**Crop-spraying drone for district plant protection teams**

**Who and why**
- A provincial plant protection service sprays small, wet or steep plots that tractors cannot enter. It buys by open tender and accepts aircraft against written figures.
- District teams of two carry the aircraft by pickup and repair it themselves.

**Product**
- A battery-powered agricultural spraying multirotor with a 10 litre (10 kg) tank.
- 150 aircraft a year.

**Targets**
- Take-off mass below the 25 kg regulatory class limit with a full tank.
- At most 16 kg with battery but no liquid, so that one person can lift it.
- Packed for the road: at most 900 × 900 mm and 650 mm high. Packed and unpacked by hand, without tools.
- A full tank sprayed in at most 7 minutes, on one battery charge.
- Swath of at least 4 m, flying 2 m above the crop.
- Lands under control with a full tank after one motor stops.
- Stands on a 20° slope, full or empty.
- A damaged motor unit is changed in the field with hand tools. Spare propeller parts fit without matching.

**Must fit**
- The service's battery: 12 cells, 44.4 V, 12 Ah, 151 × 195 × 70 mm, 3.8 kg.
- Its stocked spray tips: 110° flat fan, 0.43 L/min each at 2 bar.

**Environment**
- Field dust, rain, spray drift and daily wiping down; 5 to 40 °C; landings on rough field edges.

**Cost**
- A middle-priced product. Price counts heavily in the tender, but so do spares and repair.

**Maker**
- A small precision metalworking and assembly shop.
- Tooling must pay back at 150 aircraft a year, so large or complex moulds are out.
- A handful of assemblers; work that can be finished on a bench is preferred.

## Design

**What the aircraft has to lift**

With 10 kg of liquid I budget 24.5 kg, or 240 N. Hover is then 30 N from each of eight rotors. I design for 50 N each, 400 N in all, which leaves thrust for climbing and gusts. The structure sees 50 N at each motor and 100 N on an arm that carries two.

**1. Eight rotors, so that one may stop**

Six rotors with the same disc area would need 615 mm propellers, and a flat six loses yaw control when one motor stops. With eight in an even ring, the remaining seven can balance tilt and yaw at about 280 N, still above 240 N. This is an estimate, to be tested.

The propellers are 533 mm. Ideal hover power is 30 N × 7.4 m/s = 222 W per rotor. At 55% overall efficiency that is 404 W, or 73 A for all eight.

**2. Four fixed arms that fork, not eight long ones**

The motors stand on a 1,520 mm diagonal, so the aircraft must fold. Eight single arms folded downward at the body's edge would reach about 570 mm to the motor and would strike the ground from 483 mm up. Instead, four inner arms each end in a fork with two folding branches, 43.5° to each side and 420 mm long. That spaces the motors almost evenly, with at least 578 − 533 = 45 mm between propeller tips.

The branches fold about upright pins, by 108° and 91°, so that neighbours lie side by side. With blades turned inward the aircraft fits in about 780 × 780 mm.

**3. A lock without play**

At the hinge pin the thrust moment is 50 N × 0.362 m = 18 N m. A latch 15 mm from the pin with 0.1 mm of play would let the motor swing 2.4 mm. I use a threaded sleeve that slides over both halves of the hinge and pulls up on a cone of 20° half angle. It carries the bending, about 10 MPa where it crosses the pin, and is turned by hand. An O-ring keeps it from shaking loose. The spring pin's friction holds a folded branch.

**4. Laminate arms: light, but soft**

Inner arms are 36 × 26 mm octagons with 1.5 mm walls; branches are 27 mm tubes with 1 mm walls. Both are phenolic laminate. Aluminium in the same sizes would be about ten times stiffer but would add 0.49 kg, almost all that is left below 25 kg.

- Branch, where the hinge spigot ends: 50 N × 306 mm / 512 mm³ = 30 MPa.
- Inner arm, at the outer clamp's dowel hole: 100 N × 536 mm / 977 mm³ = 55 MPa, before the stress rise at the hole's edge.
- At a modulus of 7 GPa the motors rise about 50 mm at full thrust.

The last two are the weakest points of the arms. They need a proof load and a vibration test before flight. The hole can triple the 55 MPa, which the laminate would not bear. Its dowel carries shear between arm and plates and has to stay, so aluminium strips bonded inside the arm's top and bottom walls must take most of the bending there before release. They must also be long enough to keep the arms' natural frequency clear of the flight controller's bandwidth. Their mass comes out of the last 0.5 kg.

Two 2.5 mm laminate plates hold each arm in clamps 75 mm apart. The outer clamp takes 100 × 611 / 75 = 815 N.

**5. Direct drive and folding blades**

A 6010 outrunner at 130 rpm/V turns each propeller directly. Hover needs about 0.75 N m against 0.9 N m rated; full thrust takes the whole 1.3 N m peak. That is 1.3 / 0.0735 = 18 A, within the branch's 25 A fuse. Thrust leaves the shaft through its clip, the lower bearing, a spacer and the upper bearing's outer ring into the carrier.

Each blade pulls 0.026 kg × 0.116 m × (513 rad/s)² = 790 N on its pivot, so the pivot's shoulder is held on both sides of the blade. The pivot holes keep a 0.03 mm position zone, so any hub plate fits any adapter.

**6. Motor units that plug in**

Each speed controller sits under its motor and gives its heat through a soft pad to the aluminium cover. The deck above is shut and the motor leads pass a sealing grommet. A unit comes off after one key screw, two pinch screws and two plugs; the four with nozzles also have a hose to pull off. The key screw sets the motor upright again.

**7. Tank between the legs, openings on top**

A tank above the frame would raise the centre of mass and put the filler inside the ring of propellers. I hang it between legs splayed by 21°. Its top recess locates the battery, and a strap round the side rails holds it. The filler stands on a side lobe, clear of the battery. Suction lance and level gauge enter from above and lean into a sump, so no seal lies below the liquid.

**8. Four nozzles in the rear downwash**

Four stocked tips give 1.72 L/min. They hang under the four rear rotors, 292 and 701 mm to each side, with fans across the track. The spacing follows the rotors and is uneven: 409, 585 and 409 mm. The bought pump gives 1.7 L/min at 3 bar, so it has no flow in reserve; a larger one must be chosen, as wear would take the tips below 2 bar.

**9. Leads and hoses**

A fused board between the centre plates feeds eight branches. Each lead set runs inside the tubes, folds round a 15 mm roller on the hinge pin and has slack in the inner arm. Hoses run outside, where a leak can be seen: 8 mm for suction, 6 mm from the pump and 4 mm along the rear arms.

**How it is made**

- Forks: gravity cast A356, bored and painted. They are hollow and branched, and 600 a year have to repay a die.
- Motor bases, clamps, adapters: milled 6061. Hinge parts, sleeves, carriers, spacers: turned, and milled where needed.
- Laminate plates: routed. Arms, legs and rails: sawn tube, drilled where needed. Skids: bent aluminium tube.
- Covers: laser-cut 5052. Pads and bushes: die cut.
- Canopy and lower shell: thermoformed ASA over simple tools.
- Tank: rotationally moulded HDPE, with a turned neck welded on.
- Blades: injection moulded PA6-GF30; 2,400 a year must carry two small moulds.
- Bought: stators, magnet rings, bearings, pump, nozzles, electronic modules, connectors.

**Order of assembly**

1. Build motors and close the wired motor units on the bench.
2. Bond arms, forks and hinge stubs; pin the hinges, draw in the leads, then bond the branch tubes.
3. Clamp the arms between the plates, with board and modules inside. Add the lower shell.
4. Build rails, leg clamps, tank and pump as one cradle. Bolt in two legs, slide the cradle up them, then pass the other two legs through it.
5. Bond the skids' tees into the legs last, so that the skids align them.
6. Plug in and clamp the motor units; fit nozzles, hoses, canopy, propellers and battery.

**Check against the brief**

- Tank of 10 litres: about 10.2 litres up to the filler as drawn. If baffles and moulding shrinkage take more than 0.2 litres, the tank must grow.
- Take-off below 25 kg: not shown. The budget is 24.5 kg, or 24.7 kg filled to the brim with 10.2 litres, without the strips, baffles, thicker blade roots and larger pump still to come. The parts' masses must be added up before release. The first aircraft must be weighed.
- At most 16 kg without liquid: 14.5 kg on the same budget, to be confirmed by the same sum and weighing.
- Packed size: met, about 780 × 780 × 554 mm against 900 × 900 × 650 mm.
- Packing without tools: met; sleeves and blades move by hand.
- Tank sprayed within 7 minutes: met by calculation, 10 / 1.7 = 5.9 minutes.
- One charge: met by calculation; 73 A for 5.9 minutes uses 7.2 of 12 Ah. Consumption to be tested.
- Swath of 4 m: to be tested in the downwash.
- Landing after a motor failure: to be tested. Four motors then give about 43 N each, at 1.1 N m against 0.9 N m rated; how long they stand the heat must be worked out first.
- 20° slope: met by calculation for tipping. Empty, with the mass about 380 mm up and the feet reaching 207 mm fore and aft, it tips near 28°. The grip of the foam feet on wet ground is to be tested.
- Battery: fits by its nominal sizes, with only 0.9 mm to spare at each end of the recess; the recess must grow by the tolerances of pack and moulding, and is to be tested on the first moulded tanks.
- Spray tips: the holders are bought for 110° and 0.43 L/min; whether the stocked tips fit their caps must be settled with a sample from the service.
- Field change of a motor unit: met, with hand tools for three screws.
- Interchangeable propeller parts: fit met by the pivot tolerances, 0.03 mm zones within 0.04 mm of play. Balance is not shown: the blades need a mass tolerance, so that spares need no matching.
- Dust, rain, drift, daily wiping and temperature: to be tested.
- Rough landings: to be tested.
- Price and payback of tooling: not costed; quotes for dies and moulds must be set against 150 aircraft a year before ordering.

Further trade-offs: lift bends the blade roots hard, so they need a spin test. A broken root throws the blade, so its thickness must first be worked out for fatigue in damp nylon; more thickness needs longer pivot and hub screws. The tank has no baffles against slosh, which can upset the aircraft: it must get them, at the cost of some of the 0.2 litres and 0.5 kg in hand. Pulling the battery plugs is the only isolator, inside the ring of propellers, so the radio needs a guarded stop that cuts all throttle signals without the flight controller.

The model that follows does not have these changes yet. The arms, blade roots, baffles and motor stop all hold up its release, because each guards people nearby.

design.py (build123d, millimetres) builds the pieces and their assembly, and ends with product, the parts list, where each made piece names the folder of its shop programs. Its other words: bodies: what moves as one, the first standing still; joins: how the copies of a body hold; joints: a tree, each at 0 in the pose drawn; stops: copies that meet at the end of a range; cables: drawn only; order: each copy with the way it comes from, and how far; show: about six seconds of the product at work; carries: the load of its use; yearly: how many are made in a year; spec: the ratings, loads, sizes and flows of such a product; drives: what moves each axis; tools: tool points with their payload; balances: it walks, flies, swims or balances; tolerances: datums, sizes and fits that matter, by piece. Part 1 of 3:

FILE: design.py
"""Eight-rotor folding crop sprayer with a 10 litre tank."""

import math
from functools import cache

from build123d import *


# ---- Layout. The inner arms lie along x and y; the nose points between +x and +y.
ARM_Z = 483
FORK_R = 398
SPREAD = 43.5
BRANCH = 420
NOSE = 45
GLUE = 0.1  # bond gap on a diameter
PLATE = 2.5
LEAD = 0.5  # lead-in chamfer
EDGE_BREAK = 0.3  # chamfer on a rim that a hand meets
KEY_HOLE = 3.1  # a close hole for an M3 screw that clocks a part

# ---- Inner arm and fork; x from the fork's centre
ARM_W, ARM_H, ARM_CHAMFER, ARM_CORNER = 36, 26, 7, 3.5
ARM_WALL = 1.5
ARM_START, ARM_SEAT = 85, -21
ARM_LENGTH = FORK_R + ARM_SEAT - ARM_START
FORK_OUTSIDE = [(-66, 43, 32.6, 9), (0, 43, 32.6, 9), (18, 18, 26, 6)]  # x, width, height, chamfer
FORK_SOCKET = [(-66, 37, 27, 7.3), (ARM_SEAT, 36.5, 26.5, 7.1)]
FORK_ROOM = [(ARM_SEAT, 34.5, 24.5, 6.7), (-16, 37, 27, 7.3), (-1, 37, 27, 7.3), (14, 16, 21, 4.8)]
FORK_TOP = FORK_OUTSIDE[0][2] / 2
FORK_RIBS, FORK_RIB = (-20, -15, -10), (2.4, 24, 0.8)
FORK_SCREWS = [(-57, 0), (-38, 7.5), (-38, -7.5)]
NECK_D, NECK_END, CROTCH = 32, 32, 2
NECK_BORE, NECK_FLOOR, NECK_CORE = 26, 14, 24
NECK_SCREW, NECK_PAD_D, NECK_PAD_Z = 24, 8, 18
TEE_SCREW = (-5, 9)
NUT_PLATE, NUT_PLATE_X = (29, 20, 3), -47.5

# ---- Folding joint
PIN_AT, PIN_OFF, PIN_D, PIN_LENGTH = 58, 7.5, 5, 22
PIN_GRIP = 0.06  # the coiled pin springs out in all four eyes, and its friction holds a folded branch
EAR, EAR_FLAT, EAR_OUTER, EAR_INNER = 11.4, 11, 8, 4.8  # EAR: from the pin to the floor that the other half's ears sweep
EAR_PLAY, EAR_TIP = 0.1, EAR - 0.2
JOINT_D, WIRE_BORE = 31, 12  # the bore passes an XT30 plug
ROLLER_D, ROLLER_BORE, ROLLER_W, ROLLER_EDGE = 15, PIN_D + 0.2, 9, 1.5  # the wires fold round it at three diameters
WIRE_OFF = PIN_OFF - ROLLER_D / 2 - 1.5
CONE, CONE_H, COLLAR_GAP = 20, 2, 0.5  # the sleeve's mouth seats on a cone, without play, and carries the bending
SEAL_AT, SEAL_CORD, SEAL_GROOVE_D, SEAL_GROOVE_W = 41, 1.5, 28.6, 2  # O-ring 28 x 1.5, squeezed 20%: it keeps the sleeve from shaking loose
BUSH_AT, BUSH_D, BUSH_SLOT, BUSH_SLIT, BUSH_T = 104, 21.6, (8, 3), 1, 6
KEY_AT, KEY_D, KEY_LENGTH = 94, 3, 6  # a flush dowel clocks the tube on the hinge end
FOLD, FOLD_INNER, FOLD_OUTER = 110, 108, 91  # at its stop, and of the two branches that lie side by side when folded
LOCK_THREAD, LOCK_PITCH, LOCK_TURNS = 30, 1.5, 26
STUB_START, RELIEF, THREAD_START = 15, 71, 74
SLEEVE_START, SLEEVE_END, SLEEVE_AF, SLEEVE_D, SLEEVE_THREAD = 36, 84, 34, 37.6, 73
TUBE_D, TUBE_BORE, TUBE_START, TUBE_SPIGOT = 27, 25, SLEEVE_END, 30
JOINT_R = (JOINT_D - 0.08) / 2
SPIGOT_R, PLUG_R, THREAD_R = (NECK_BORE - GLUE) / 2, (TUBE_BORE - GLUE) / 2, LOCK_THREAD / 2
CONE_SLOPE, CONE_END, COLLAR_END = math.tan(math.radians(CONE)), SLEEVE_START + CONE_H, SLEEVE_START - COLLAR_GAP
# Turned outlines are (radius, z), with z rising.
STUB_OUTSIDE = [(SPIGOT_R - LEAD, STUB_START), (SPIGOT_R, STUB_START + LEAD), (SPIGOT_R, NECK_END), (16.8, NECK_END), (16.8, COLLAR_END),
                (JOINT_R + (CONE_END - COLLAR_END) * CONE_SLOPE, COLLAR_END), (JOINT_R, CONE_END), (JOINT_R, PIN_AT + EAR_TIP)]
STUB_INSIDE = [(10 + LEAD, STUB_START), (10, STUB_START + LEAD), (10, 40), (WIRE_BORE / 2, 44), (WIRE_BORE / 2, PIN_AT + EAR_TIP)]
END_OUTSIDE = [(JOINT_R, PIN_AT - EAR_TIP), (JOINT_R, RELIEF), (13.8, RELIEF), (13.8, THREAD_START), (THREAD_R, THREAD_START), (THREAD_R, TUBE_START - 1), (THREAD_R - 1, TUBE_START),
               (PLUG_R, TUBE_START), (PLUG_R, TUBE_START + TUBE_SPIGOT - LEAD), (PLUG_R - LEAD, TUBE_START + TUBE_SPIGOT)]
END_INSIDE = [(WIRE_BORE / 2, PIN_AT - EAR_TIP), (WIRE_BORE / 2, 72), (10.5, 76.5), (10.5, TUBE_START + TUBE_SPIGOT - LEAD), (10.5 + LEAD, TUBE_START + TUBE_SPIGOT)]
SLEEVE_OUTSIDE = [(16.8, SLEEVE_START), (SLEEVE_D / 2, SLEEVE_START + 2), (SLEEVE_D / 2, SLEEVE_END - 2.5), (16.3, SLEEVE_END)]
SLEEVE_INSIDE = [(JOINT_R + CONE_H * CONE_SLOPE, SLEEVE_START), (JOINT_D / 2, CONE_END - (JOINT_D / 2 - JOINT_R) / CONE_SLOPE), (JOINT_D / 2, SLEEVE_THREAD),
                 (THREAD_R, SLEEVE_THREAD), (THREAD_R, SLEEVE_END)]

# ---- Motor base; z from the tube's axis, the tube comes in from -x
POD_D, POD_H = 70, 16
POD_DECK, POD_ROOM = 3, 66
SOCKET_D, SOCKET_END, SOCKET_ROOT, SOCKET_FLOOR, SOCKET_WAY = 31, -66, -40, -36, 20
LUG_W, LUG_Z, SLIT = 13, -23, 2.5
PINCH_X, PINCH_Z = (-61, -52), -19
SLIT_END, POD_KEY_X = -47.5, -43.5  # the tip of a screw in the lug enters tube and liner, and sets the motor upright
LINER_LENGTH, LINER_COLLAR, LINER_BORE = 32, 2, 21  # it backs the thin tube under the clamp
LINER_OUTSIDE = [(PLUG_R - LEAD, -LINER_LENGTH), (PLUG_R, LEAD - LINER_LENGTH), (PLUG_R, -LINER_COLLAR), (TUBE_D / 2 - 0.1, -LINER_COLLAR), (TUBE_D / 2 - 0.1, -LEAD),
                 (TUBE_D / 2 - 0.1 - LEAD, 0)]
LINER_INSIDE = [(LINER_BORE / 2 + LEAD, -LINER_LENGTH), (LINER_BORE / 2, LEAD - LINER_LENGTH), (LINER_BORE / 2, 0)]
XT30, SIGNAL_PLUG, POD_PLUG_X, POD_PLUG_Z, SIGNAL_PLUG_Z = (10.2, 5.2, 20), (6, 4.5, 20), -82, -3, 4  # the pod's two plugs lie in the tube
BOSS_R, BOSS_D = 30, 7
BOSSES = [(BOSS_R * math.cos(math.radians(a)), BOSS_R * math.sin(math.radians(a))) for a in (45, 135, 225, 315)]
MOTOR_PCD, PILOT_D, PILOT_H, CLIP_ROOM = 35, 24, 1.5, 17
PILOT_RELIEF = 0.2  # the motor seats on its flange alone; the recess's floor stands clear of pilot and bearing
PILOT_RECESS = PILOT_H + PILOT_RELIEF
MOTOR_HOLES = [(MOTOR_PCD / 2 * math.cos(math.radians(a)), MOTOR_PCD / 2 * math.sin(math.radians(a))) for a in (45, 135, 225, 315)]
PHASE_WAY, PHASE_WAY_D = (26.5, 0), 8
PHASE_SPOTS = [(1.8 * math.cos(math.radians(a)), 1.8 * math.sin(math.radians(a))) for a in (120, 0, 240)]  # the three leads in their seal
WEEP_D, WEEPS = 3, [(29, 0), (-29, 0)]  # drain holes in the cover
TUBE_LENGTH = BRANCH + SOCKET_FLOOR - LINER_COLLAR - TUBE_START
COVER_T, ESC_GAP, ESC_SPACER_D, BOARD_T = 2.5, 2, 5, 1.6
BRIDGE_X, PAD, PAD_T = 9.6, (16, 36), 2.5  # the soft pad under the transistors, squeezed 20%
ESC_D, ESC_NOTCH, ESC_HOLES = 62, 8, [(0, 26), (6, -25.5)]
BRIDGE_ROW = 11.6
ESC_SUPPLY, ESC_SIGNAL, ESC_PHASES = [(-24, 0), (-24, 5)], (-15, 0), [(16, k * BRIDGE_ROW) for k in (1, 0, -1)]
LAMP_AT, LAMP_D, ESC_WIRE_HOLE = (-11, -18), 5, 2.15
ESC_TOP = -POD_H + ESC_GAP + BOARD_T

# ---- 6010 outrunner
BEARING_BORE, BEARING_D, BEARING_W, BEARING_RING = 8, 19, 6, 11.5
BEARING_Z = (POD_H - PILOT_H, 31.5)
CARRIER_TOP, STATOR_Z, STATOR_H, STATOR_D, STATOR_BORE, SLOTS, POLES = 39, 25.5, 10, 60, 26, 24, 28
RING_D, RING_Z, RING_H, MAGNET_T, AIR_GAP = 66.6, 24.5, 12, 1.6, 0.4
BELL_D, BELL_SKIRT, BELL_CEILING, BELL_TOP = 69, 19, 42, 47
VENTS, VENT_W, VENT_R = 18, 3, (18.5, 24)
SHAFT_R, SHAFT_TOP, SHAFT_TAP, CLIP_T = BEARING_BORE / 2, 50, 9, 0.7
SEAT_R, COLLAR_Z = (STATOR_BORE - 0.04) / 2, BEARING_Z[1] + BEARING_W
CARRIER_OUTSIDE = [(PILOT_D / 2 - 0.03, BEARING_Z[0]), (PILOT_D / 2 - 0.03, POD_H), (33, POD_H), (33, POD_H + 2), (21.5, POD_H + 2), (21.5, POD_H + 5),
                   (14.5, POD_H + 5), (14.5, STATOR_Z), (SEAT_R, STATOR_Z), (SEAT_R, CARRIER_TOP - LEAD), (SEAT_R - LEAD, CARRIER_TOP)]
CARRIER_INSIDE = [(BEARING_D / 2 + LEAD, BEARING_Z[0]), (BEARING_D / 2, BEARING_Z[0] + LEAD), (BEARING_D / 2, COLLAR_Z), (8.5, COLLAR_Z), (8.5, CARRIER_TOP)]
SPACER_D, SPACER_BORE, SPACER_H = BEARING_D - 0.1, 16.5, BEARING_Z[1] - BEARING_Z[0] - BEARING_W
RING_SEAT_R = RING_D / 2 + 0.02
BELL_OUTSIDE = [(BELL_D / 2 - EDGE_BREAK, BELL_SKIRT), (BELL_D / 2, BELL_SKIRT + EDGE_BREAK), (BELL_D / 2, 39), (31, 43), (15, BELL_TOP)]
BELL_INSIDE = [(RING_SEAT_R + EDGE_BREAK, BELL_SKIRT), (RING_SEAT_R, BELL_SKIRT + EDGE_BREAK), (RING_SEAT_R, RING_Z + RING_H), (32, RING_Z + RING_H), (32, 38.5), (29.5, 41),
               (25, BELL_CEILING), (SHAFT_R, BELL_CEILING), (SHAFT_R, BELL_TOP)]
CLIP_Z = BEARING_Z[0] - CLIP_T
SHAFT_OUTSIDE = [(SHAFT_R - LEAD, 12), (SHAFT_R, 12 + LEAD), (SHAFT_R, CLIP_Z - 0.05), (3, CLIP_Z - 0.05), (3, BEARING_Z[0]), (SHAFT_R, BEARING_Z[0]),
                 (SHAFT_R, COLLAR_Z), (5.25, COLLAR_Z), (5.25, BELL_CEILING), (SHAFT_R + 0.015, BELL_CEILING), (SHAFT_R + 0.015, SHAFT_TOP - LEAD), (SHAFT_R - LEAD, SHAFT_TOP)]

# ---- Propeller, 21 x 7 inches
PROP_D, PROP_PITCH, PIVOT_R, SWING = 533, 178, 24, 120
ADAPTER_T, WASHER_T, ROOT_T, TOP_T = 6, 1, 4.8, 3
FRICTION_T, FRICTION_GAP = 1.5, 1.2  # the rubber washer on each blade
HUB_W, HUB_BOSS_D, HUB_SCREW_R = 16, 25.5, 8.5
ROOT_W, ROOT_END, PIVOT_D = 16, 15, 5
PIVOT_SEAT, PIVOT_PLAY, PIVOT_THREAD = 2, 0.04, 5  # the shoulder is let into the adapter and fits the hub plate: 800 N in double shear
PIVOT_POSITION, PIVOT_TAP_POSITION = 0.03, 0.04  # the zones that the shoulders' holes and the threads under them keep, so that any hub plate fits any adapter
PIVOT_SHOULDER = PIVOT_SEAT + WASHER_T + ROOT_T + FRICTION_GAP + TOP_T
BLADE_Z = BELL_TOP + ADAPTER_T + WASHER_T + ROOT_T / 2
TOP_Z = BLADE_Z + ROOT_T / 2 + FRICTION_GAP
TIP = PROP_D / 2 - PIVOT_R
# span, leading edge, trailing edge, thickness, share of the full twist
BLADE_INNER = [(13, 7.4, -7.4, 4.2, 0), (22, 8.8, -10.5, 4.2, 0.3), (32, 11.8, -19, 4.2, 0.7), (42, 14.3, -28, 4.2, 0.92), (52, 15.5, -36, 4.2, 1)]
BLADE_OUTER = [BLADE_INNER[-1], (90, 14.8, -27, 3.6, 1), (128, 12.8, -19.5, 3, 1), (166, 10.8, -14.5, 2.4, 1), (204, 9, -11.3, 2, 1), (TIP, 7.2, -9, 1.7, 1)]
CAMBER = 0.07  # 30 N at 3,750 rpm and 51 N at 4,900
EDGE_T = 0.9  # a blunt trailing edge that fills in the mould

# arm, side, bearing of the first blade's pivot, swing of the first and of the second blade
ROTORS = [(0, -1, 73, 87, -97), (0, 1, 133, 92, -92), (1, -1, 60, 88, -96), (1, 1, 97, -64, 80),
          (2, -1, 14, -101, 85), (2, 1, 145, -83, 101), (3, -1, 79, 93, -94), (3, 1, 24, 113, -73)]
RED = (1, 2)
SPRAYERS = {4: -65, 5: -40, 6: -115, 7: 175}  # rotor: the way that its drip valve points

# ---- Centre frame
CLAMP_X, CLAMP_T, CLAMP_W, CLAMP_H, CLAMP_GAP, BOLT_Y = (92, 167), 10, 51, 15.5, 0.5, 22
CLAMP_SQUEEZE = 0.04
DOWEL_D, DOWEL_LENGTH, DOWEL_HOLE = 4, 8, 4.05  # one in each clamp half enters plate and arm, sets the arm and carries its shear
FLOOR_Z, ROOF_Z = ARM_Z - CLAMP_H, ARM_Z + CLAMP_H
BOTTOM_STAR, TOP_STAR = (180, 28, 82), (180, 26, 69)  # reach, half width there, x and y of the flank's middle
HATCH_D, LEAD_HOLE_D, LEAD_X, PLUG_HOLE_D = 124, 10, 9, 14
ROD_AT, ROD_D, ROD_END_D = (125, 26), 8, 6
PDB_D, PDB_T, PDB_POSTS, PDB_SPACER, PDB_SOCKET_R, PDB_SOCKET_TURN = 112, 2, 49, 5, 36, 20
PDB_Z = FLOOR_Z + PDB_SPACER
PDB_TAPS, PDB_LEAD_HOLE = [(30, 0), (0, -30)], 4.4
XT60, XT60_PITCH, XT60_HOLE = (15.6, 8.2, 16), 7.2, 4.5
TRAY_POSTS, TRAY_SPACER, TRAY_T, TRAY = 74, 10, 2, (112, 52)
TRAY_Z = ROOF_Z + PLATE + TRAY_SPACER
FC_U, FC, GNSS_U, GNSS_D, GNSS_H, DAMPER_R, DAMPER_H = -24, (39, 54, 15), 31, 48, 12, 17, 7
DAMPERS = [(GNSS_U + DAMPER_R * math.cos(math.radians(a)), DAMPER_R * math.sin(math.radians(a))) for a in (0, 120, 240)]
MODULE_R, MODULE, FC_PORTS = 85, (26, 44, 14), 8

# ---- Shells
SHELL_T, SHELL_REACH, SEAM_Z, SHOULDER_Z, CROWN_Z, BELLY_Z = 2, 186, 470, 506.5, 553.5, 453
RIM, CREASE, BELLY = (33, 96), (27.5, 72), (29, 86)  # half width at the arm, x and y of the flank's middle
DOME_R, DOME_BLEND, SHELL_EDGE = 120, 64, 3.5
SEAM_TRIM = 0.1  # each rim is trimmed this much full, and then the two meet
ROD_TOP, ROD_BOTTOM = SHOULDER_Z - SHELL_T, BELLY_Z + SHELL_T
ROD_OUTSIDE = [(ROD_END_D / 2 - 0.05, ROD_BOTTOM - FLOOR_Z), (ROD_END_D / 2 - 0.05, 0), (ROD_D / 2, 0), (ROD_D / 2, 2 * CLAMP_H),
               (ROD_END_D / 2 - 0.05, 2 * CLAMP_H), (ROD_END_D / 2 - 0.05, ROD_TOP - FLOOR_Z)]
LOBE_SCREW, LOBE_NUT_D, LOBE_NUT_HOLE = (175, 22), 5.6, 4.2
LOBE_PLUG_T, LOBE_PLUG_SQUEEZE = SHELL_REACH - TOP_STAR[0], 1.5  # foam shuts each lobe round its arm
FILTER_R, FILTER_ARC, FILTER_W, FILTER_T, FILTER_UP = 310, 18, 28, 4, 15  # the pad lies on the inside of the louvres
FLANK_LEAN = math.degrees(math.atan2((RIM[1] - CREASE[1]) * math.sqrt(2), SHOULDER_Z - SEAM_Z))
LOUVRE_W = 2
LOUVRES = [((-u, side * 22), (-u - 1, side * 39)) for side in (1, -1) for u in (121, 126, 131)] + [((-119, v), (-131, v)) for v in (5, -5)]

# ---- Undercarriage; u forward, v to the left
LEG_U, TRACK, SPLAY, SKID_Z = 92, 261, 21, 16
LEG_D, LEG_BORE, FOOT_H, FOOT_SPIGOT = 20, 17, 22, 20
LEG_TOP = (FLOOR_Z - PLATE - SKID_Z) / math.cos(math.radians(SPLAY))
LEG_TOP_V = TRACK - LEG_TOP * math.sin(math.radians(SPLAY))
CUP_D, CUP_LENGTH, CUP_HEAD, CUP_RISE = 28, 48, 18, 6
CUP_HOLES = [(7, -1.5), (-7, -1.5), (0, 8.5)]
LEG_BOLT, LEG_BOLT_HOLE, CUP_FLAT, CUP_FLAT_D = 38, 3.2, 12.5, 10  # one cross bolt frees a leg
CUP_OUTSIDE = [(CUP_D / 2 - 1.5, -CUP_LENGTH), (CUP_D / 2, -CUP_LENGTH + 3), (CUP_D / 2, CUP_RISE)]
CUP_INSIDE = [((LEG_D + GLUE) / 2 + LEAD, -CUP_LENGTH), ((LEG_D + GLUE) / 2, -CUP_LENGTH + LEAD), ((LEG_D + GLUE) / 2, -CUP_HEAD)]
LEG_LENGTH = LEG_TOP - CUP_HEAD - FOOT_H
FOOT_CHEEK, FOOT_FLAT = 5, 9  # the tee straddles the skid, and its bolt crosses where the tube is least stressed
FOOT_OUTSIDE = [(LEG_D / 2 - 1, -FOOT_CHEEK), (LEG_D / 2, 1 - FOOT_CHEEK), (LEG_D / 2, FOOT_H), ((LEG_BORE - GLUE) / 2, FOOT_H), ((LEG_BORE - GLUE) / 2, FOOT_H + FOOT_SPIGOT - LEAD),
                ((LEG_BORE - GLUE) / 2 - LEAD, FOOT_H + FOOT_SPIGOT)]
WINDOW_V, BOOT_T, BOOT_LAP = (2, 17), 2, 3  # a rubber boot covers each socket's window in the lower shell
BOOT_GRIP, BOOT_SQUEEZE = 1.5, 0.3  # it is stretched 5% over the socket and pushed up against the shell
BOOT_Z = BELLY_Z + BOOT_SQUEEZE - BOOT_T
SKID_D, SKID_WALL, SKID_HALF, SKID_BEND, SKID_RISE, SKID_TIP = 12, 2, 208, 50, 26, 78
FOAM_D, FOAM_BORE, FOAM_LENGTH, FOAM_U = 32, SKID_D - 1, 100, (-157, 0, 157)
DECK_Z, BRACKET_W, BRACKET_H, BRACKET_IN, BRACKET_OUT, BRACKET_LUG, BRACKET_PINCH = 258, 28, 18, 50, 17, 26, 21
DECK_V = TRACK - (DECK_Z - SKID_Z) * math.tan(math.radians(SPLAY))
DECK_TOP = DECK_Z + BRACKET_H / 2
RAIL_D, RAIL_BORE, RAIL_IN, TANK_BOLT = 12, 10, 24, (16, 41)  # the bolts stand clear of the leg that leans over them
BRACKET_HEAD, BRACKET_PLAY = (42, 15), 0.06
RAIL_SEAT = 13  # each end of a rail stops on a shoulder
RAIL_LENGTH = 2 * LEG_U - BRACKET_W + 2 * RAIL_SEAT
DECK_SCREWS = [(u, side * (DECK_V - TANK_BOLT[1])) for u in (-LEG_U, LEG_U) for side in (1, -1)]
TANK_BOLTS = [(u + du, v) for u, v in DECK_SCREWS for du in (-TANK_BOLT[0], TANK_BOLT[0])]
REAR_PLATE = [(-70, 136), (-84, 146), (-122, 146), (-132, 128), (-132, -128), (-122, -146), (-84, -146), (-70, -136), (-70, -118), (-88, -108), (-88, 108), (-70, 118)]
REAR_HOLES = [(-112, v) for v in (60, 40, -40, -60)]
PUMP_PLATE = [(84, 146), (70, 136), (70, 118), (104, 96), (104, -96), (70, -118), (70, -136), (84, -146), (208, -146), (208, -126), (196, -66), (150, -66), (122, -40), (122, 146)]
PUMP_AT, PUMP_FEET, PUMP_AXIS = (166, -85), [(-22, -22), (22, -22), (-22, -48), (22, -48)], 24
PUMP_HEAD_SCREWS = [(x, PUMP_AXIS + z) for x in (-16, 16) for z in (-16, 16)]
ANTENNA_AT, ANTENNA_LEAN, ANTENNA_LENGTH = (199, -137), 30, 205

# ---- Tank, 10.2 litres up to the filler
TANK_WALL, TANK_TOP, TANK_EDGE = 3, DECK_Z - BRACKET_H / 2 - 1, 8
TANK_U, TANK_FLOOR, TANK_PARTING = 5, 70, 222
TANK_ROWS = [(TANK_FLOOR, 116, 126, 22), (117, 252, 299, 28), (TANK_PARTING, 259, 306, 30), (TANK_TOP, 257, 304, 29)]  # z, length, width, corner
BATTERY, MAT_T, STRAP_W, STRAP_T = (151, 195, 70), 3, 25, 1.5  # the pack goes in before a flight
BAY, BAY_DEPTH, BAY_EDGE = (BATTERY[0], 210), 12, 6  # its end walls hold the pack fore and aft, and the strap across
BAY_NUT = (27, 36)
BAY_NUTS = [(TANK_U + a * BAY_NUT[0], b * BAY_NUT[1]) for a in (1, -1) for b in (1, -1)]
GROOVES, GROOVE_R, GROOVE_DEPTH, GROOVE_TOP = (55, -55), 28, 8, 198
FILLER, WING_R, WING_TOP = (147, -190), 40, 232
WING_HEADING, WING_LENGTH, WING_ROOT_R, WING_SLOPE, WING_LOW = -80, 75, 34, 26, 187  # it drains toward the middle
FILLER_D, FILLER_TOP, FILLER_PITCH, FILLER_BORE, FILLER_HOLE = 60, 252, 3, 44, 50
NECK_FLANGE_D, NECK_FLANGE_T, NECK_FOOT = 65, 2, WING_TOP - FILLER_TOP
NECK_RELIEF_R, NECK_RELIEF_Z = FILLER_D / 2 - 0.7 * FILLER_PITCH, NECK_FOOT + NECK_FLANGE_T + 1.5 * FILLER_PITCH
# The threaded neck, z from its mouth, is turned and spin-welded into the tank
FILLER_NECK = [(FILLER_HOLE / 2, NECK_FOOT - TANK_WALL), (FILLER_HOLE / 2, NECK_FOOT), (NECK_FLANGE_D / 2, NECK_FOOT), (NECK_FLANGE_D / 2, NECK_FOOT + NECK_FLANGE_T),
               (NECK_RELIEF_R, NECK_FOOT + NECK_FLANGE_T), (NECK_RELIEF_R, NECK_RELIEF_Z), (FILLER_D / 2, NECK_RELIEF_Z), (FILLER_D / 2, -1), (FILLER_D / 2 - 1, 0)]
GASKET_T, GASKET_GAP, GASKET_BORE = 2.5, 1.7, 50  # closed-cell foam, squeezed a third by the fingers
FLUTES, FLUTE_D, FLUTE_DEPTH, FLUTE_END = 18, 8, 1.5, -8  # a grip for wet gloves
VENT_HOLE = 5  # for a valve that lets air in and no liquid out
CAP_OUTSIDE = [(35, -14), (35, 4), (33, 6)]
CAP_INSIDE = [(FILLER_D / 2, -14), (FILLER_D / 2, -3), (FILLER_D / 2 + 0.5, -3), (FILLER_D / 2 + 0.5, GASKET_GAP), (VENT_HOLE / 2, GASKET_GAP), (VENT_HOLE / 2, 6)]
# The gauge and the suction lance lean from the top down into the sump, so that the tank has no opening below its liquid
GAUGE_AT, LANCE_AT, PROBE_HOLE, PROBE_LEAN, PROBE_LENGTH = (-103, 0), (108, 45), 16, 21, 184
PROBE_D, PROBE_TIP_D, FLOAT_LENGTH, LANCE_BORE, LANCE_Z, LANCE_MOUTH = 8, 12, 18, 6, 10, -22
PROBE_GROMMET = [(PROBE_HOLE / 2 - 1, -TANK_WALL - 2.5), (PROBE_HOLE / 2 + 0.5, -TANK_WALL - 1), (PROBE_HOLE / 2 + 0.5, -TANK_WALL - 0.3), (PROBE_HOLE / 2, -TANK_WALL - 0.3),
                 (PROBE_HOLE / 2, 0), (11, 0), (11, 3)]
RIVET_NUT_D = 6
BATTERY_Z = TANK_TOP - BAY_DEPTH + MAT_T
POLE_PLUGS = [(35, -90, 392), (62, -100, 396)]

# ---- Nozzles; z down from the nozzle plate
NOZZLE_PLATE, NOZZLE_GAP, STEM_D, STEM_LENGTH, STEM_GRIP = 60, 4, 15, 26, 14
STEM_OUTSIDE = [(STEM_D / 2 - LEAD, -STEM_LENGTH), (STEM_D / 2, -STEM_LENGTH + LEAD), (STEM_D / 2, -6), (10, -3), (10, 0)]
INLET_Z, VALVE_Z, SPOUT_Z, INLET_END = -42, -61, -102, 44
INLET_RISE = 20
SUCTION_HOSE_D, MAIN_HOSE_D, HOSE_D, TIE_AT, TIE_W = 8, 6, 4, 228, 4
HOSE_LOOPS = [(312, 10, -48), (318, 30, -62), (399, 19, -33), (317, -17, -43)]  # where each hose hangs under its branch
TEE_D, TEE_AT = 14, 410
LAMP_UP, COMPASS_UP, COMPASS_TIES = 392, 130, (190, 370)  # the compass sits low on the leg across from the battery leads
SPLITTER_D, SPLITTER_X, SPLITTER_DROP, SPLITTER_LUG = 9, 2, 5.5, 5


def tan(degrees):
    return math.tan(math.radians(degrees))


def turned(outside, inside=()):
    """The half section of a turned piece about Z."""
    (_, low), (_, high) = outside[0], outside[-1]
    points = [*outside, *([] if inside and inside[-1][1] == high else [(0, high)])]
    if inside and inside[-1][1] < high:
        points.append((0, inside[-1][1]))
    points += list(reversed(inside)) if inside else [(0, low)]
    with BuildSketch(Plane.XZ) as half:
        Polygon(*points, align=None)
    return half.sketch


def octagon(x, width, height, chamfer, ridge=0.0, corner=0.0):
    """A section across X; a ridge along the sides gives draft from the middle plane."""
    y, z = width / 2, height / 2
    side = [(y - chamfer, -z), (y - ridge, chamfer - z), *([(y, 0)] if ridge else []), (y - ridge, z - chamfer), (y - chamfer, z)]
    with BuildSketch(Plane.YZ.offset(x)) as section:
        Polygon(*side, *[(-a, -b) for a, b in side], align=None)
        if corner:
            fillet(section.vertices(), corner)
    return section.sketch


def hub_outline(z):
    with BuildSketch(Plane.XY.offset(z)) as outline:
        SlotCenterToCenter(2 * PIVOT_R, HUB_W)
        Circle(HUB_BOSS_D / 2 + 0.5)
        fillet([v for v in outline.vertices() if abs(v.X) < PIVOT_R - 1 and abs(v.Y) > 1], 5)
    return outline.sketch


def star(reach, half, waist, z=0.0):
    """Four lobes along the arms, with hollow flanks."""
    with BuildSketch(Plane.XY.offset(z)) as outline:
        with BuildLine():
            for a, b in ((1, 1), (-1, 1), (-1, -1), (1, -1)):
                ThreePointArc((a * reach, b * half), (a * waist, b * waist), (a * half, b * reach))
            for a in (1, -1):
                Line((a * reach, -half), (a * reach, half))
                Line((-half, a * reach), (half, a * reach))
        make_face()
    return outline.sketch


def flat(place):
    return place.position.X, place.position.Y


def at(place, *point):
    return [round(v, 3) for v in (place * Pos(*point)).position]


def way(place, *direction):
    return [round(v, 5) for v in (place * Pos(*direction)).position - place.position]


# ---- Places
QUARTERS = [Rot(0, 0, 90 * k) for k in range(4)]
GEAR = Rot(0, 0, NOSE)
FLIP = Rot(180, 0, 0)
FORKS = [q * Pos(FORK_R, 0, ARM_Z) for q in QUARTERS]
BRANCHES = [FORKS[arm] * Rot(0, 0, side * SPREAD) for arm, side, *_ in ROTORS]
HINGES = [b * Rot(0 if r[1] > 0 else 180, 0, 0) * Rot(0, 90, 0) for b, r in zip(BRANCHES, ROTORS)]
PODS = [b * Pos(BRANCH, 0, 0) for b in BRANCHES]
HUBS = [Pos(p.position) * Rot(0, 0, r[2]) for p, r in zip(PODS, ROTORS)]
PIVOTS = [h * Rot(0, 0, a) * Pos(PIVOT_R, 0, 0) for h in HUBS for a in (0, 180)]
SWINGS = [s for r in ROTORS for s in r[3:]]
BLADES = [p * Pos(0, 0, BLADE_Z) * Rot(0, 0, s) for p, s in zip(PIVOTS, SWINGS)]
NOZZLE_PLATES = [PODS[i] * Pos(0, 0, -POD_H - COVER_T - NOZZLE_GAP - PLATE) for i in SPRAYERS]
NOZZLES = [Pos(p.position) * Rot(0, 0, a) for p, a in zip(NOZZLE_PLATES, SPRAYERS.values())]
INLET = Pos(0, 0, INLET_Z) * Rot(0, 90 - INLET_RISE, 0)
CLAMPS = [q * Pos(x, 0, ARM_Z) for q in QUARTERS for x in CLAMP_X]
BOLTS = [q * Pos(x, y, 0) for q in QUARTERS for x in CLAMP_X for y in (BOLT_Y, -BOLT_Y)]
RODS = [q * Pos(ROD_AT[0], side * ROD_AT[1], 0) for q in QUARTERS for side in (1, -1)]
LOBE_SCREWS = [q * Pos(LOBE_SCREW[0], side * LOBE_SCREW[1], 0) for q in QUARTERS for side in (1, -1)]
FILTER = (GEAR * Pos(-RIM[1] * math.sqrt(2), 0, SEAM_Z) * Rot(0, FLANK_LEAN - 90, 0) * Pos(FILTER_UP, 0, FILTER_R - SHELL_T) * Rot(0, 0, 90)
          * Rot(0, FILTER_ARC / 2, 0) * Pos(0, 0, -FILTER_R - FILTER_T))
PDB_SCREWS = [GEAR * q * Pos(PDB_POSTS, 0, 0) for q in QUARTERS]
TRAY_SCREWS = [GEAR * q * Pos(TRAY_POSTS, 0, 0) for q in QUARTERS]
SOCKETS = [QUARTERS[arm] * Rot(0, 0, side * PDB_SOCKET_TURN) * Pos(PDB_SOCKET_R, 0, PDB_Z + PDB_T) for arm, side, *_ in ROTORS]
LEAD_HOLES = [GEAR * Pos(side * LEAD_X, 0, 0) for side in (-1, 1)]
SIDES = [GEAR, GEAR * Rot(0, 0, 180)]
SKIDS = [s * Pos(0, TRACK, SKID_Z) * Rot(SPLAY, 0, 0) for s in SIDES]
LEGS = [s * Pos(u, 0, 0) for s in SKIDS for u in (-LEG_U, LEG_U)]
CUP_SCREWS = [s * Pos(u + x, LEG_TOP_V + y, 0) for s in SIDES for u in (-LEG_U, LEG_U) for x, y in CUP_HOLES]
BRACKETS = [s * Pos(u, DECK_V, DECK_Z) for s in SIDES for u in (-LEG_U, LEG_U)]
SKID_ENDS = [s * Rot(0, 0, a) * Pos(SKID_HALF, 0, SKID_BEND) * Rot(0, -SKID_RISE, 0) * Pos(SKID_TIP, 0, -SKID_BEND) * Rot(0, 90, 0) for s in SKIDS for a in (0, 180)]
LEG_TOPS = [s * Pos(u, LEG_TOP_V, 0) for s in SIDES for u in (-LEG_U, LEG_U)]
LEG_WINDOWS = [[p * Pos(0, v, 0) for v in WINDOW_V] for p in LEG_TOPS]
LEG_WINDOW_W = CUP_D + 3
SERVICE_HOLES = [GEAR * Pos(62, -22, 0), GEAR * Pos(-62, 22, 0)]
CONTROLLER = GEAR * Pos(FC_U, 0, TRAY_Z + TRAY_T) * Rot(0, 0, 90)
POWER_UNIT, RADIO, PUMP_CONTROLLER = (GEAR * QUARTERS[k] * Pos(MODULE_R, 0, FLOOR_Z) for k in (0, 1, 3))
PUMP = GEAR * Pos(*PUMP_AT, DECK_TOP + PLATE)
ANTENNA = GEAR * Pos(*ANTENNA_AT, DECK_TOP)
GAUGE, LANCE = GEAR * Pos(*GAUGE_AT, TANK_TOP), GEAR * Pos(*LANCE_AT, TANK_TOP) * Rot(0, 0, 180)
PROBE = Rot(0, -PROBE_LEAN, 0)
CAP = GEAR * Pos(*FILLER, FILLER_TOP)
LEG_TEE = LEGS[0] * Pos(0, 0, TEE_AT) * Rot(0, 0, 135)
TEES = [LEG_TEE * Pos((LEG_D + TEE_D) / 2, 0, 0) * Rot(0, 0, 90), *[FORKS[k] * Pos(SPLITTER_X, 0, -FORK_TOP - SPLITTER_DROP) * Rot(0, 0, 90) * Rot(90, 0, 0) for k in (2, 3)]]
STATUS_LAMP = LEGS[2] * Pos(0, 0, LAMP_UP) * Rot(0, 0, 150)
COMPASS = LEGS[1] * Pos(0, 0, COMPASS_UP)


# ---- Arms
def make_inner_arm():
    with BuildPart() as arm:
        extrude(octagon(0, ARM_W, ARM_H, ARM_CHAMFER, corner=ARM_CORNER), ARM_LENGTH, dir=(1, 0, 0))
        extrude(octagon(0, ARM_W - 2 * ARM_WALL, ARM_H - 2 * ARM_WALL, ARM_CHAMFER - 0.9, corner=ARM_CORNER - ARM_WALL), ARM_LENGTH, dir=(1, 0, 0), mode=Mode.SUBTRACT)
        with Locations(*[(ARM_LENGTH - ARM_SEAT + x, y, ARM_H / 2) for x, y in FORK_SCREWS]):
            Hole(1.7, 4)
        with Locations(*[(x - ARM_START, 0) for x in CLAMP_X]):
            Hole(DOWEL_HOLE / 2)
    return arm.part


def fork_outside():
    with BuildPart() as fork:
        loft([octagon(*row, ridge=0.3) for row in FORK_OUTSIDE], ruled=True)
        for side in (1, -1):
            with Locations(Rot(0, 0, side * SPREAD) * Rot(0, 90, 0)):
                Cylinder(NECK_D / 2, NECK_END, rotation=(0, 0, 90), align=(Align.CENTER, Align.CENTER, Align.MIN))
            with Locations(Rot(0, 0, side * SPREAD) * Pos(NECK_SCREW, 0, -NECK_PAD_Z)):
                Cone(NECK_PAD_D / 2, NECK_PAD_D / 2 + 0.5, 4, align=(Align.CENTER, Align.CENTER, Align.MIN))
        fillet([e for e in fork.edges().filter_by(Plane.XZ) if abs(e.center().Y) < 0.1 and e.center().X > FORK_OUTSIDE[-1][0] + 1], CROTCH)
        with Locations(*[(x, 0, z) for x in FORK_RIBS for z in (FORK_TOP, -FORK_TOP)]):
            Box(FORK_RIB[0], FORK_RIB[1], 2 * FORK_RIB[2])
    return fork.part


def fork_core():
    with BuildPart() as core:
        loft([octagon(*row) for row in FORK_SOCKET], ruled=True)
        loft([octagon(*row) for row in FORK_ROOM], ruled=True)
    return core.part


def neck_core(side):
    with BuildPart() as core:
        with Locations(Rot(0, 0, side * SPREAD) * Rot(0, 90, 0)):
            Cylinder(NECK_CORE / 2, NECK_END, rotation=(0, 0, 90 * side), align=(Align.CENTER, Align.CENTER, Align.MIN))
    return core.part


def make_fork():
    with BuildPart() as fork:
        add(fork_outside())
        add([fork_core(), neck_core(1), neck_core(-1)], mode=Mode.SUBTRACT)
        with Locations(*[Rot(0, 0, side * SPREAD) * Pos(NECK_END, 0, 0) * Rot(0, 90, 0) for side in (1, -1)]):
            Hole(NECK_BORE / 2, NECK_END - NECK_FLOOR)
        with Locations(*[(x, y, FORK_TOP) for x, y in FORK_SCREWS]):
            Hole(1.7, 6)
        with Locations(*[Rot(0, 0, side * SPREAD) * Pos(NECK_SCREW, 0, -NECK_PAD_Z) for side in (1, -1)]):
            Hole(KEY_HOLE / 2, 6)
        with Locations((*TEE_SCREW, -FORK_TOP)):
            Hole(1.5, 6)
    return fork.part


def make_nut_plate():
    with BuildPart() as plate:
        with BuildSketch():
            RectangleRounded(*NUT_PLATE[:2], 3)
            with Locations(*[(x - NUT_PLATE_X, y) for x, y in FORK_SCREWS]):
                Circle(1.5, mode=Mode.SUBTRACT)
        extrude(amount=NUT_PLATE[2])
    return plate.part


def ear_outline(way_out):
    """The corner cut off an ear, seen along the pin: it leaves the ear square where it butts, round on the side that folds."""
    tip = PIN_AT + way_out * EAR
    with BuildSketch(Plane.YZ) as corner:
        Polygon((PIN_OFF, PIN_AT), (JOINT_D, PIN_AT), (JOINT_D, tip + way_out), (PIN_OFF, tip + way_out), align=None)
        with Locations((PIN_OFF, PIN_AT)):
            Circle(EAR_TIP, mode=Mode.SUBTRACT)
    return corner.sketch


def make_hinge_stub():
    with BuildPart() as stub:
        revolve(turned(STUB_OUTSIDE, STUB_INSIDE), Axis.Z)
        with BuildSketch(Plane.XY.offset(SEAL_AT)):
            Circle(JOINT_D / 2)
            Circle(SEAL_GROOVE_D / 2, mode=Mode.SUBTRACT)
        extrude(amount=SEAL_GROOVE_W / 2, both=True, mode=Mode.SUBTRACT)
        with Locations((0, 0, PIN_AT)):
            Box(2 * EAR_OUTER, JOINT_D, 2 * EAR, mode=Mode.SUBTRACT)
        with Locations(*[(side * (EAR_FLAT + 3), 0, PIN_AT) for side in (1, -1)]):
            Box(6, JOINT_D, 2 * EAR, mode=Mode.SUBTRACT)
        extrude(ear_outline(1), JOINT_D, both=True, mode=Mode.SUBTRACT)
        with Locations(Pos(0, PIN_OFF, PIN_AT) * Rot(0, 90, 0)):
            Hole(PIN_D / 2)
        with Locations(Pos(0, 0, NECK_SCREW) * Rot(0, 90, 0)):
            Hole(1.5)
    return stub.part


def make_hinge_end():
    with BuildPart() as end:
        revolve(turned(END_OUTSIDE, END_INSIDE), Axis.Z)
        with Locations((0, 0, PIN_AT)):
            Box(2 * EAR_INNER, JOINT_D, 2 * EAR, mode=Mode.SUBTRACT)
        with Locations(*[(side * (EAR_OUTER - EAR_PLAY + 4), 0, PIN_AT) for side in (1, -1)]):
            Box(8, JOINT_D, 2 * EAR, mode=Mode.SUBTRACT)
        extrude(ear_outline(-1), JOINT_D, both=True, mode=Mode.SUBTRACT)
        with Locations(Pos(0, PIN_OFF, PIN_AT) * Rot(0, 90, 0)):
            Hole(PIN_D / 2)
        with Locations(Pos(0, 0, KEY_AT) * Rot(0, 90, 0)):
            Hole(KEY_D / 2 - 0.01)
    return end.part


def make_wire_roller():
    with BuildPart() as roller:
        Cylinder(ROLLER_D / 2, ROLLER_W)
        chamfer(roller.edges().filter_by(GeomType.CIRCLE), ROLLER_EDGE)
        Hole(ROLLER_BORE / 2)
    return roller.part


def make_lock_sleeve():
    with BuildPart() as sleeve:
        revolve(turned(SLEEVE_OUTSIDE, SLEEVE_INSIDE), Axis.Z)
        with BuildSketch(Plane.XY.offset(SLEEVE_START)):
            RegularPolygon(SLEEVE_AF / 2, 6, major_radius=False)
        extrude(amount=SLEEVE_END - SLEEVE_START, mode=Mode.INTERSECT)
    return sleeve.part


def make_cable_bush():
    """It is slit to go over the three wires, and closes on them in the hinge end."""
    with BuildPart() as bush:
        with BuildSketch():
            Circle(BUSH_D / 2)
            with Locations((0, WIRE_OFF)):
                SlotOverall(*BUSH_SLOT, mode=Mode.SUBTRACT)
                Rectangle(BUSH_SLIT, BUSH_D, align=(Align.CENTER, Align.MIN), mode=Mode.SUBTRACT)
        extrude(amount=BUSH_T)
    return bush.part


def tube(outside, bore, length):
    with BuildPart() as piece:
        with BuildSketch():
            Circle(outside / 2)
            Circle(bore / 2, mode=Mode.SUBTRACT)
        extrude(amount=length)
    return piece.part


def make_branch_tube():
    with BuildPart() as branch:
        add(tube(TUBE_D, TUBE_BORE, TUBE_LENGTH))
        for along, d in ((KEY_AT, KEY_D), (BRANCH + POD_KEY_X, KEY_HOLE)):
            with Locations(Pos(TUBE_D / 2, 0, along - TUBE_START) * Rot(0, 90, 0)):
                Hole(d / 2, 4)
    return branch.part


def make_tube_liner():
    with BuildPart() as liner:
        revolve(turned(LINER_OUTSIDE, LINER_INSIDE), Axis.Z)
        with Locations(Pos(PLUG_R, 0, POD_KEY_X - SOCKET_FLOOR) * Rot(0, 90, 0)):
            Hole(KEY_HOLE / 2, 4)
    return liner.part


# ---- Motor base
def pod_outline(end):
    """The round base with its nose, as far as x = end."""
    with BuildSketch() as outline:
        Circle(POD_D / 2)
        Rectangle(-SOCKET_END, 2 * POD_H, align=(Align.MAX, Align.CENTER))
        fillet([v for v in outline.vertices() if SOCKET_ROOT < v.X < 0], 10)
        split(bisect_by=Plane.YZ.offset(end))
    return outline.sketch


def pod_room():
    with BuildSketch() as room:
        Circle(POD_ROOM / 2)
        with Locations(*BOSSES):
            Circle(BOSS_D / 2, mode=Mode.SUBTRACT)
        fillet([v for v in room.vertices() if min(abs(v.X), abs(v.Y)) > 1], 4.5)
    return room.sketch


def socket_outline():
    with BuildSketch() as outline:
        Circle(SOCKET_D / 2)
        Rectangle(LUG_W, -LUG_Z, align=(Align.CENTER, Align.MAX))
        fillet([v for v in outline.vertices() if LUG_Z + 1 < v.Y < -1], 4.5)
    return outline.sketch


def make_motor_base():
    with BuildPart() as base:
        extrude(pod_outline(SOCKET_ROOT), POD_H, both=True)
        extrude(Plane.YZ.offset(SOCKET_END) * socket_outline(), SOCKET_ROOT - SOCKET_END)
        extrude(Plane.XY.offset(-POD_H) * pod_room(), 2 * POD_H - POD_DECK, mode=Mode.SUBTRACT)
        with Locations(Pos(SOCKET_END, 0, 0) * Rot(0, -90, 0)):
            CounterSinkHole(TUBE_D / 2 + 0.01, TUBE_D / 2 + LEAD, SOCKET_FLOOR - SOCKET_END, 90)
            Hole(SOCKET_WAY / 2, -SOCKET_END - 20)
        with BuildSketch(Plane.XY.offset(LUG_Z)):
            with Locations((SOCKET_END, 0)):
                SlotOverall(2 * (SLIT_END - SOCKET_END), SLIT)
        extrude(amount=11, mode=Mode.SUBTRACT)
        with Locations((POD_KEY_X, 0, LUG_Z)):
            Hole(1.5, 11)
        with Locations(*[Pos(x, LUG_W / 2, PINCH_Z) * Rot(90, 0, 0) for x in PINCH_X]):
            Hole(1.7, LUG_W / 2)
        with Locations(*[Pos(x, -LUG_W / 2, PINCH_Z) * Rot(90, 0, 0) for x in PINCH_X]):
            Hole(1.5, LUG_W / 2)
        with Locations((0, 0, POD_H)):
            CounterBoreHole(CLIP_ROOM / 2, PILOT_D / 2, PILOT_RECESS, POD_DECK)
            with Locations(*MOTOR_HOLES):
                Hole(1.7, POD_DECK)
            with Locations(PHASE_WAY):
                Hole(PHASE_WAY_D / 2, POD_DECK)
        with Locations(*[(x, y, -POD_H) for x, y in BOSSES]):
            Hole(1.5, 9)
    return base.part


def make_base_cover():
    with BuildPart() as cover:
        with BuildSketch():
            Circle(POD_D / 2)
            with Locations(*BOSSES):
                Circle(1.7, mode=Mode.SUBTRACT)
            with Locations(*ESC_HOLES):
                Circle(1.25, mode=Mode.SUBTRACT)
            with Locations(LAMP_AT):
                Circle(LAMP_D / 2, mode=Mode.SUBTRACT)
            with Locations(*WEEPS):
                Circle(WEEP_D / 2, mode=Mode.SUBTRACT)
        extrude(amount=COVER_T)
    return cover.part


def esc_outline():
    with BuildSketch() as outline:
        Circle(ESC_D / 2)
        with Locations(*BOSSES):
            Circle(ESC_NOTCH, mode=Mode.SUBTRACT)
    return outline.sketch


def make_thermal_pad():
    with BuildPart() as pad:
        with BuildSketch():
            with Locations((BRIDGE_X, 0)):
                RectangleRounded(*PAD, 3)
            for x, y in ESC_HOLES:
                SlotCenterPoint(((x + BRIDGE_X) / 2, 0.75 * y), (x, y), ESC_SPACER_D + 4)
            with Locations(*ESC_HOLES):
                Circle(ESC_SPACER_D / 2, mode=Mode.SUBTRACT)
        extrude(amount=PAD_T)
    return pad.part


def make_speed_controller():
    with BuildPart() as board:
        extrude(esc_outline(), BOARD_T)
        with Locations(*ESC_HOLES):
            Hole(1.35)
        with Locations(*ESC_SUPPLY, *ESC_PHASES):
            Hole(ESC_WIRE_HOLE / 2)
    return board.part


def make_lamp_lens():
    with BuildPart() as lens:
        revolve(turned([(2, -1), (3, -0.5), (3, 0), (LAMP_D / 2 + 0.04, 0), (LAMP_D / 2 + 0.04, COVER_T - 0.5)]), Axis.Z)
    return lens.part


# ---- Motor
def make_stator_carrier():
    with BuildPart() as carrier:
        revolve(turned(CARRIER_OUTSIDE, CARRIER_INSIDE), Axis.Z)
        with Locations(*MOTOR_HOLES):
            Hole(1.5)
        with Locations(PHASE_WAY):
            Hole(PHASE_WAY_D / 2)
    return carrier.part


def make_bearing_spacer():
    return tube(SPACER_D, SPACER_BORE, SPACER_H)


def make_stator():
    with BuildPart() as stator:
        with BuildSketch():
            Circle(17.5)
            with PolarLocations(STATOR_D / 2 - 0.75, SLOTS):
                Rectangle(1.4, 6)
            with PolarLocations(23, SLOTS):
                Rectangle(12, 2.6)
            Circle(STATOR_BORE / 2, mode=Mode.SUBTRACT)
        extrude(amount=STATOR_H)
        with Locations((0, 0, STATOR_H / 2)), PolarLocations(23.5, SLOTS):
            Box(9, 4.4, STATOR_H + 5)
    return stator.part


def make_magnet_ring():
    with BuildPart() as ring:
        with BuildSketch():
            Circle(RING_D / 2)
            Circle(STATOR_D / 2 + AIR_GAP + MAGNET_T, mode=Mode.SUBTRACT)
            with PolarLocations(STATOR_D / 2 + AIR_GAP + MAGNET_T / 2 + 0.1, POLES):
                Rectangle(MAGNET_T + 0.2, 5.6)
        extrude(amount=RING_H)
    return ring.part

def make_rotor_bell():
    with BuildPart() as bell:
        revolve(turned(BELL_OUTSIDE, BELL_INSIDE), Axis.Z)
        with BuildSketch(Plane.XY.offset(BELL_TOP)):
            with PolarLocations(sum(VENT_R) / 2, VENTS):
                SlotCenterToCenter(VENT_R[1] - VENT_R[0], VENT_W)
        extrude(amount=-6, mode=Mode.SUBTRACT)
        with Locations((0, HUB_SCREW_R), (0, -HUB_SCREW_R)):
            Hole(1.5)
    return bell.part


def make_motor_shaft():
    with BuildPart() as shaft:
        revolve(turned(SHAFT_OUTSIDE), Axis.Z)
        with Locations((0, 0, SHAFT_TOP)):
            Hole(2, SHAFT_TAP + 1)
    return shaft.part


# ---- Propeller
def make_blade_adapter():
    """The two hub screws key it to the bell and carry the torque; the centre screw only clamps."""
    with BuildPart() as adapter:
        extrude(hub_outline(BELL_TOP), ADAPTER_T)
        with BuildSketch(Plane.XY.offset(BELL_TOP)):
            Circle(HUB_BOSS_D / 2)
        extrude(amount=TOP_Z - BELL_TOP)
        Hole(2.25)
        with Locations((0, 0, BELL_TOP)):
            Hole(SHAFT_R + 0.05, SHAFT_TOP - BELL_TOP + LEAD)
        with Locations((0, HUB_SCREW_R), (0, -HUB_SCREW_R)):
            Hole(1.7)
        with Locations((PIVOT_R, 0), (-PIVOT_R, 0)):
            Hole(2)
        with Locations(*[(x, 0, BELL_TOP + ADAPTER_T) for x in (PIVOT_R, -PIVOT_R)]):
            Hole(PIVOT_D / 2, PIVOT_SEAT)
    return adapter.part


def make_hub_plate():
    with BuildPart() as plate:
        extrude(hub_outline(0), TOP_T)
        Hole(2.25)
        with Locations((0, HUB_SCREW_R), (0, -HUB_SCREW_R)):
            Hole(1.7)
        with Locations((PIVOT_R, 0), (-PIVOT_R, 0)):
            Hole(PIVOT_D / 2)
    return plate.part


def blade_lines(span, front, back, thickness, share):
    """Upper face, lower face and middle line of a section, as (x, y, z) from the leading to the trailing edge."""
    slope = share * PROP_PITCH / (2 * math.pi * (span + PIVOT_R))
    upper, lower, middle = [], [], []
    for along, full in ((0, 0), (0.04, 0.5), (0.14, 0.86), (0.32, 1), (0.55, 0.85), (0.78, 0.5), (1, 0)):
        y = front + (back - front) * along
        z = y * slope + 4 * share * CAMBER * (front - back) * along * (1 - along)
        half = (EDGE_T + (thickness - EDGE_T) * full) / 2
        upper.append((span, y, z + half)), lower.append((span, y, z - half)), middle.append((span, y, z))
    return upper, lower, middle


def blade_section(*row):
    upper, lower, _ = blade_lines(*row)
    steps = [0, 0.06, 0.16, 0.33, 0.55, 0.78, 1]
    edges = [Edge.make_spline([Vector(p) for p in side], parameters=steps) for side in (upper, lower)]
    return Face(Wire([edges[0], Edge.make_line(upper[-1], lower[-1]), edges[1], Edge.make_line(lower[0], upper[0])]))


def make_left_blade():
    """For a rotor that turns anticlockwise, seen from above."""
    with BuildPart() as blade:
        with BuildSketch():
            Circle(ROOT_W / 2)
            Rectangle(ROOT_END, ROOT_W, align=(Align.MIN, Align.CENTER))
            Circle(PIVOT_D / 2 + 0.1, mode=Mode.SUBTRACT)
        extrude(amount=ROOT_T / 2, both=True)
        loft([blade_section(*row) for row in BLADE_INNER])
        loft([blade_section(*row) for row in BLADE_OUTER])
    return blade.part


def make_right_blade():
    with BuildPart() as blade:
        add(make_left_blade())
        mirror(about=Plane.XZ, mode=Mode.REPLACE)
    return blade.part


# ---- Centre frame
def clamp_outline():
    with BuildSketch() as outline:
        with Locations((0, CLAMP_GAP / 2)):
            Rectangle(CLAMP_W, CLAMP_H - CLAMP_GAP / 2, align=(Align.CENTER, Align.MIN))
        add(Plane.YZ.to_local_coords(octagon(0, ARM_W, ARM_H - 2 * CLAMP_SQUEEZE, ARM_CHAMFER, corner=ARM_CORNER)), mode=Mode.SUBTRACT)
    return outline.sketch


def make_arm_clamp():
    with BuildPart() as clamp:
        extrude(Plane.YZ * clamp_outline(), CLAMP_T / 2, both=True)
        with Locations((0, BOLT_Y), (0, -BOLT_Y)):
            Hole(1.7)
        Hole(DOWEL_D / 2 - 0.01)
    return clamp.part


def centre_plate(shape):
    with BuildSketch() as plate:
        add(star(*shape))
        fillet(plate.vertices(), 2)
        with Locations(*map(flat, BOLTS)):
            Circle(1.7, mode=Mode.SUBTRACT)
        with Locations(*map(flat, RODS)):
            Circle(ROD_END_D / 2, mode=Mode.SUBTRACT)
        with Locations(*map(flat, CLAMPS)):
            Circle(DOWEL_HOLE / 2, mode=Mode.SUBTRACT)
    return plate.sketch


def make_bottom_plate():
    with BuildPart() as plate:
        extrude(centre_plate(BOTTOM_STAR), PLATE)
        with Locations(*map(flat, CUP_SCREWS)):
            Hole(2.25)
        with Locations(*map(flat, PDB_SCREWS)):
            Hole(1.7)
        with Locations(*map(flat, LEAD_HOLES), *map(flat, SERVICE_HOLES)):
            Hole(LEAD_HOLE_D / 2)
    return plate.part


def make_top_plate():
    with BuildPart() as plate:
        extrude(centre_plate(TOP_STAR), PLATE)
        Hole(HATCH_D / 2)
        with Locations(*map(flat, TRAY_SCREWS)):
            Hole(1.7)
        with Locations(*map(flat, LOBE_SCREWS)):
            Hole(LOBE_NUT_HOLE / 2)
    return plate.part


def make_support_rod():
    with BuildPart() as rod:
        revolve(turned(ROD_OUTSIDE), Axis.Z)
        with Locations((0, 0, ROD_OUTSIDE[0][1]), (0, 0, ROD_OUTSIDE[-1][1])):
            Hole(1.5, 8)
    return rod.part


def make_controller_plate():
    with BuildPart() as plate:
        with BuildSketch() as outline:
            Rectangle(*TRAY)
            SlotCenterToCenter(2 * TRAY_POSTS, 14)
            SlotCenterToCenter(2 * TRAY_POSTS, 14, rotation=90)
            fillet([v for v in outline.vertices() if max(abs(v.X), abs(v.Y)) < TRAY_POSTS - 1], 5)
        extrude(amount=TRAY_T)
        with PolarLocations(TRAY_POSTS, 4):
            Hole(1.7)
        with Locations(*DAMPERS):
            Hole(2)
    return plate.part


def make_distribution_board():
    with BuildPart() as board:
        with BuildSketch():
            Circle(PDB_D / 2)
        extrude(amount=PDB_T)
        with Locations(*map(flat, PDB_SCREWS)):
            Hole(1.6)
        with Locations(*[flat(p * Pos(side * XT60_PITCH / 2, 0)) for p in SOCKETS for side in (1, -1)]):
            Hole(XT60_HOLE / 2)
        with Locations(*map(flat, LEAD_HOLES)):
            Hole(PDB_LEAD_HOLE / 2)
    return board.part


def make_air_filter():
    with BuildPart() as pad:
        with BuildSketch(Plane.YZ):
            Rectangle(FILTER_W, FILTER_T, align=(Align.CENTER, Align.MIN))
        revolve(axis=Axis((0, 0, FILTER_R + FILTER_T), (0, -1, 0)), revolution_arc=FILTER_ARC)
    return pad.part


def make_lobe_plug():
    """x across the arm, y up from its axis."""
    less = SHELL_T - LOBE_PLUG_SQUEEZE
    side = [(BELLY[0] - less, BELLY_Z + less - ARM_Z), (RIM[0] - less, SEAM_Z - ARM_Z), (CREASE[0] - less, SHOULDER_Z - less - ARM_Z)]
    with BuildPart() as plug:
        with BuildSketch() as outline:
            Polygon(*side, *[(-x, y) for x, y in reversed(side)], align=None)
            fillet(outline.vertices(), SHELL_EDGE)
            add(Plane.YZ.to_local_coords(octagon(0, ARM_W - 1, ARM_H - 1, ARM_CHAMFER, corner=ARM_CORNER)), mode=Mode.SUBTRACT)
        extrude(amount=LOBE_PLUG_T)
    return plug.part


# ---- Shells
def flanks(low, high, inset, z0, z1):
    """What four sloping, hollow flanks take off: through the outlines low and high, each (z, half width, waist), carried on from z0 to z1."""
    sections = []
    for z in (z0, z1):
        t = (z - low[0]) / (high[0] - low[0])
        half, waist = (a + (b - a) * t for a, b in zip(low[1:], high[1:]))
        lean = [math.hypot(1, (b - a) * k / (high[0] - low[0])) for a, b, k in zip(low[1:], high[1:], (1, math.sqrt(2)))]
        half, waist, far = half - inset * lean[0], waist - inset * lean[1] / math.sqrt(2), 2 * SHELL_REACH
        centre = (SHELL_REACH ** 2 + half ** 2 - 2 * waist ** 2) / (2 * (SHELL_REACH + half - 2 * waist))
        radius = (centre - waist) * math.sqrt(2)
        run_on = math.pi / 4 + 1.3 * math.asin((SHELL_REACH - half) / math.sqrt(2) / radius)
        x, y = centre - radius * math.cos(run_on), centre - radius * math.sin(run_on)
        with BuildSketch(Plane.XY.offset(z)) as section:
            with BuildLine():
                ThreePointArc((x, y), (waist, waist), (y, x))
                Polyline((y, x), (y, far), (far, far), (far, y), (x, y))
            make_face()
        sections.append(section.sketch)
    with BuildPart() as flank:
        loft(sections, ruled=True)
    return [q * flank.part for q in QUARTERS]


def canopy_body(inset, reach, bottom):
    """The canopy's outside, or with an inset its inside."""
    centre = CROWN_Z - DOME_R
    rise = SHOULDER_Z + DOME_BLEND - centre
    foot = math.sqrt((DOME_R + DOME_BLEND) ** 2 - rise ** 2)
    share = (DOME_R - inset) / (DOME_R + DOME_BLEND)
    turn = (foot * share, centre + rise * share)
    with BuildPart() as body:
        with BuildSketch(Plane.XZ):
            with BuildLine():
                RadiusArc((0, CROWN_Z - inset), turn, DOME_R - inset)
                RadiusArc(turn, (foot, SHOULDER_Z - inset), -DOME_BLEND - inset)
                Polyline((foot, SHOULDER_Z - inset), (reach + 20, SHOULDER_Z - inset), (reach + 20, bottom), (0, bottom), (0, CROWN_Z - inset))
            make_face()
        revolve(axis=Axis.Z)
        Box(2 * reach, 2 * reach, 4 * CROWN_Z, mode=Mode.INTERSECT)
        add(flanks((SEAM_Z, *RIM), (SHOULDER_Z, *CREASE), inset, bottom - 1, SHOULDER_Z + 22), mode=Mode.SUBTRACT)
        fillet([e for e in body.edges(Select.NEW) if e.bounding_box().min.Z > SHOULDER_Z - SHELL_T - 1], SHELL_EDGE - inset)
    return body.part
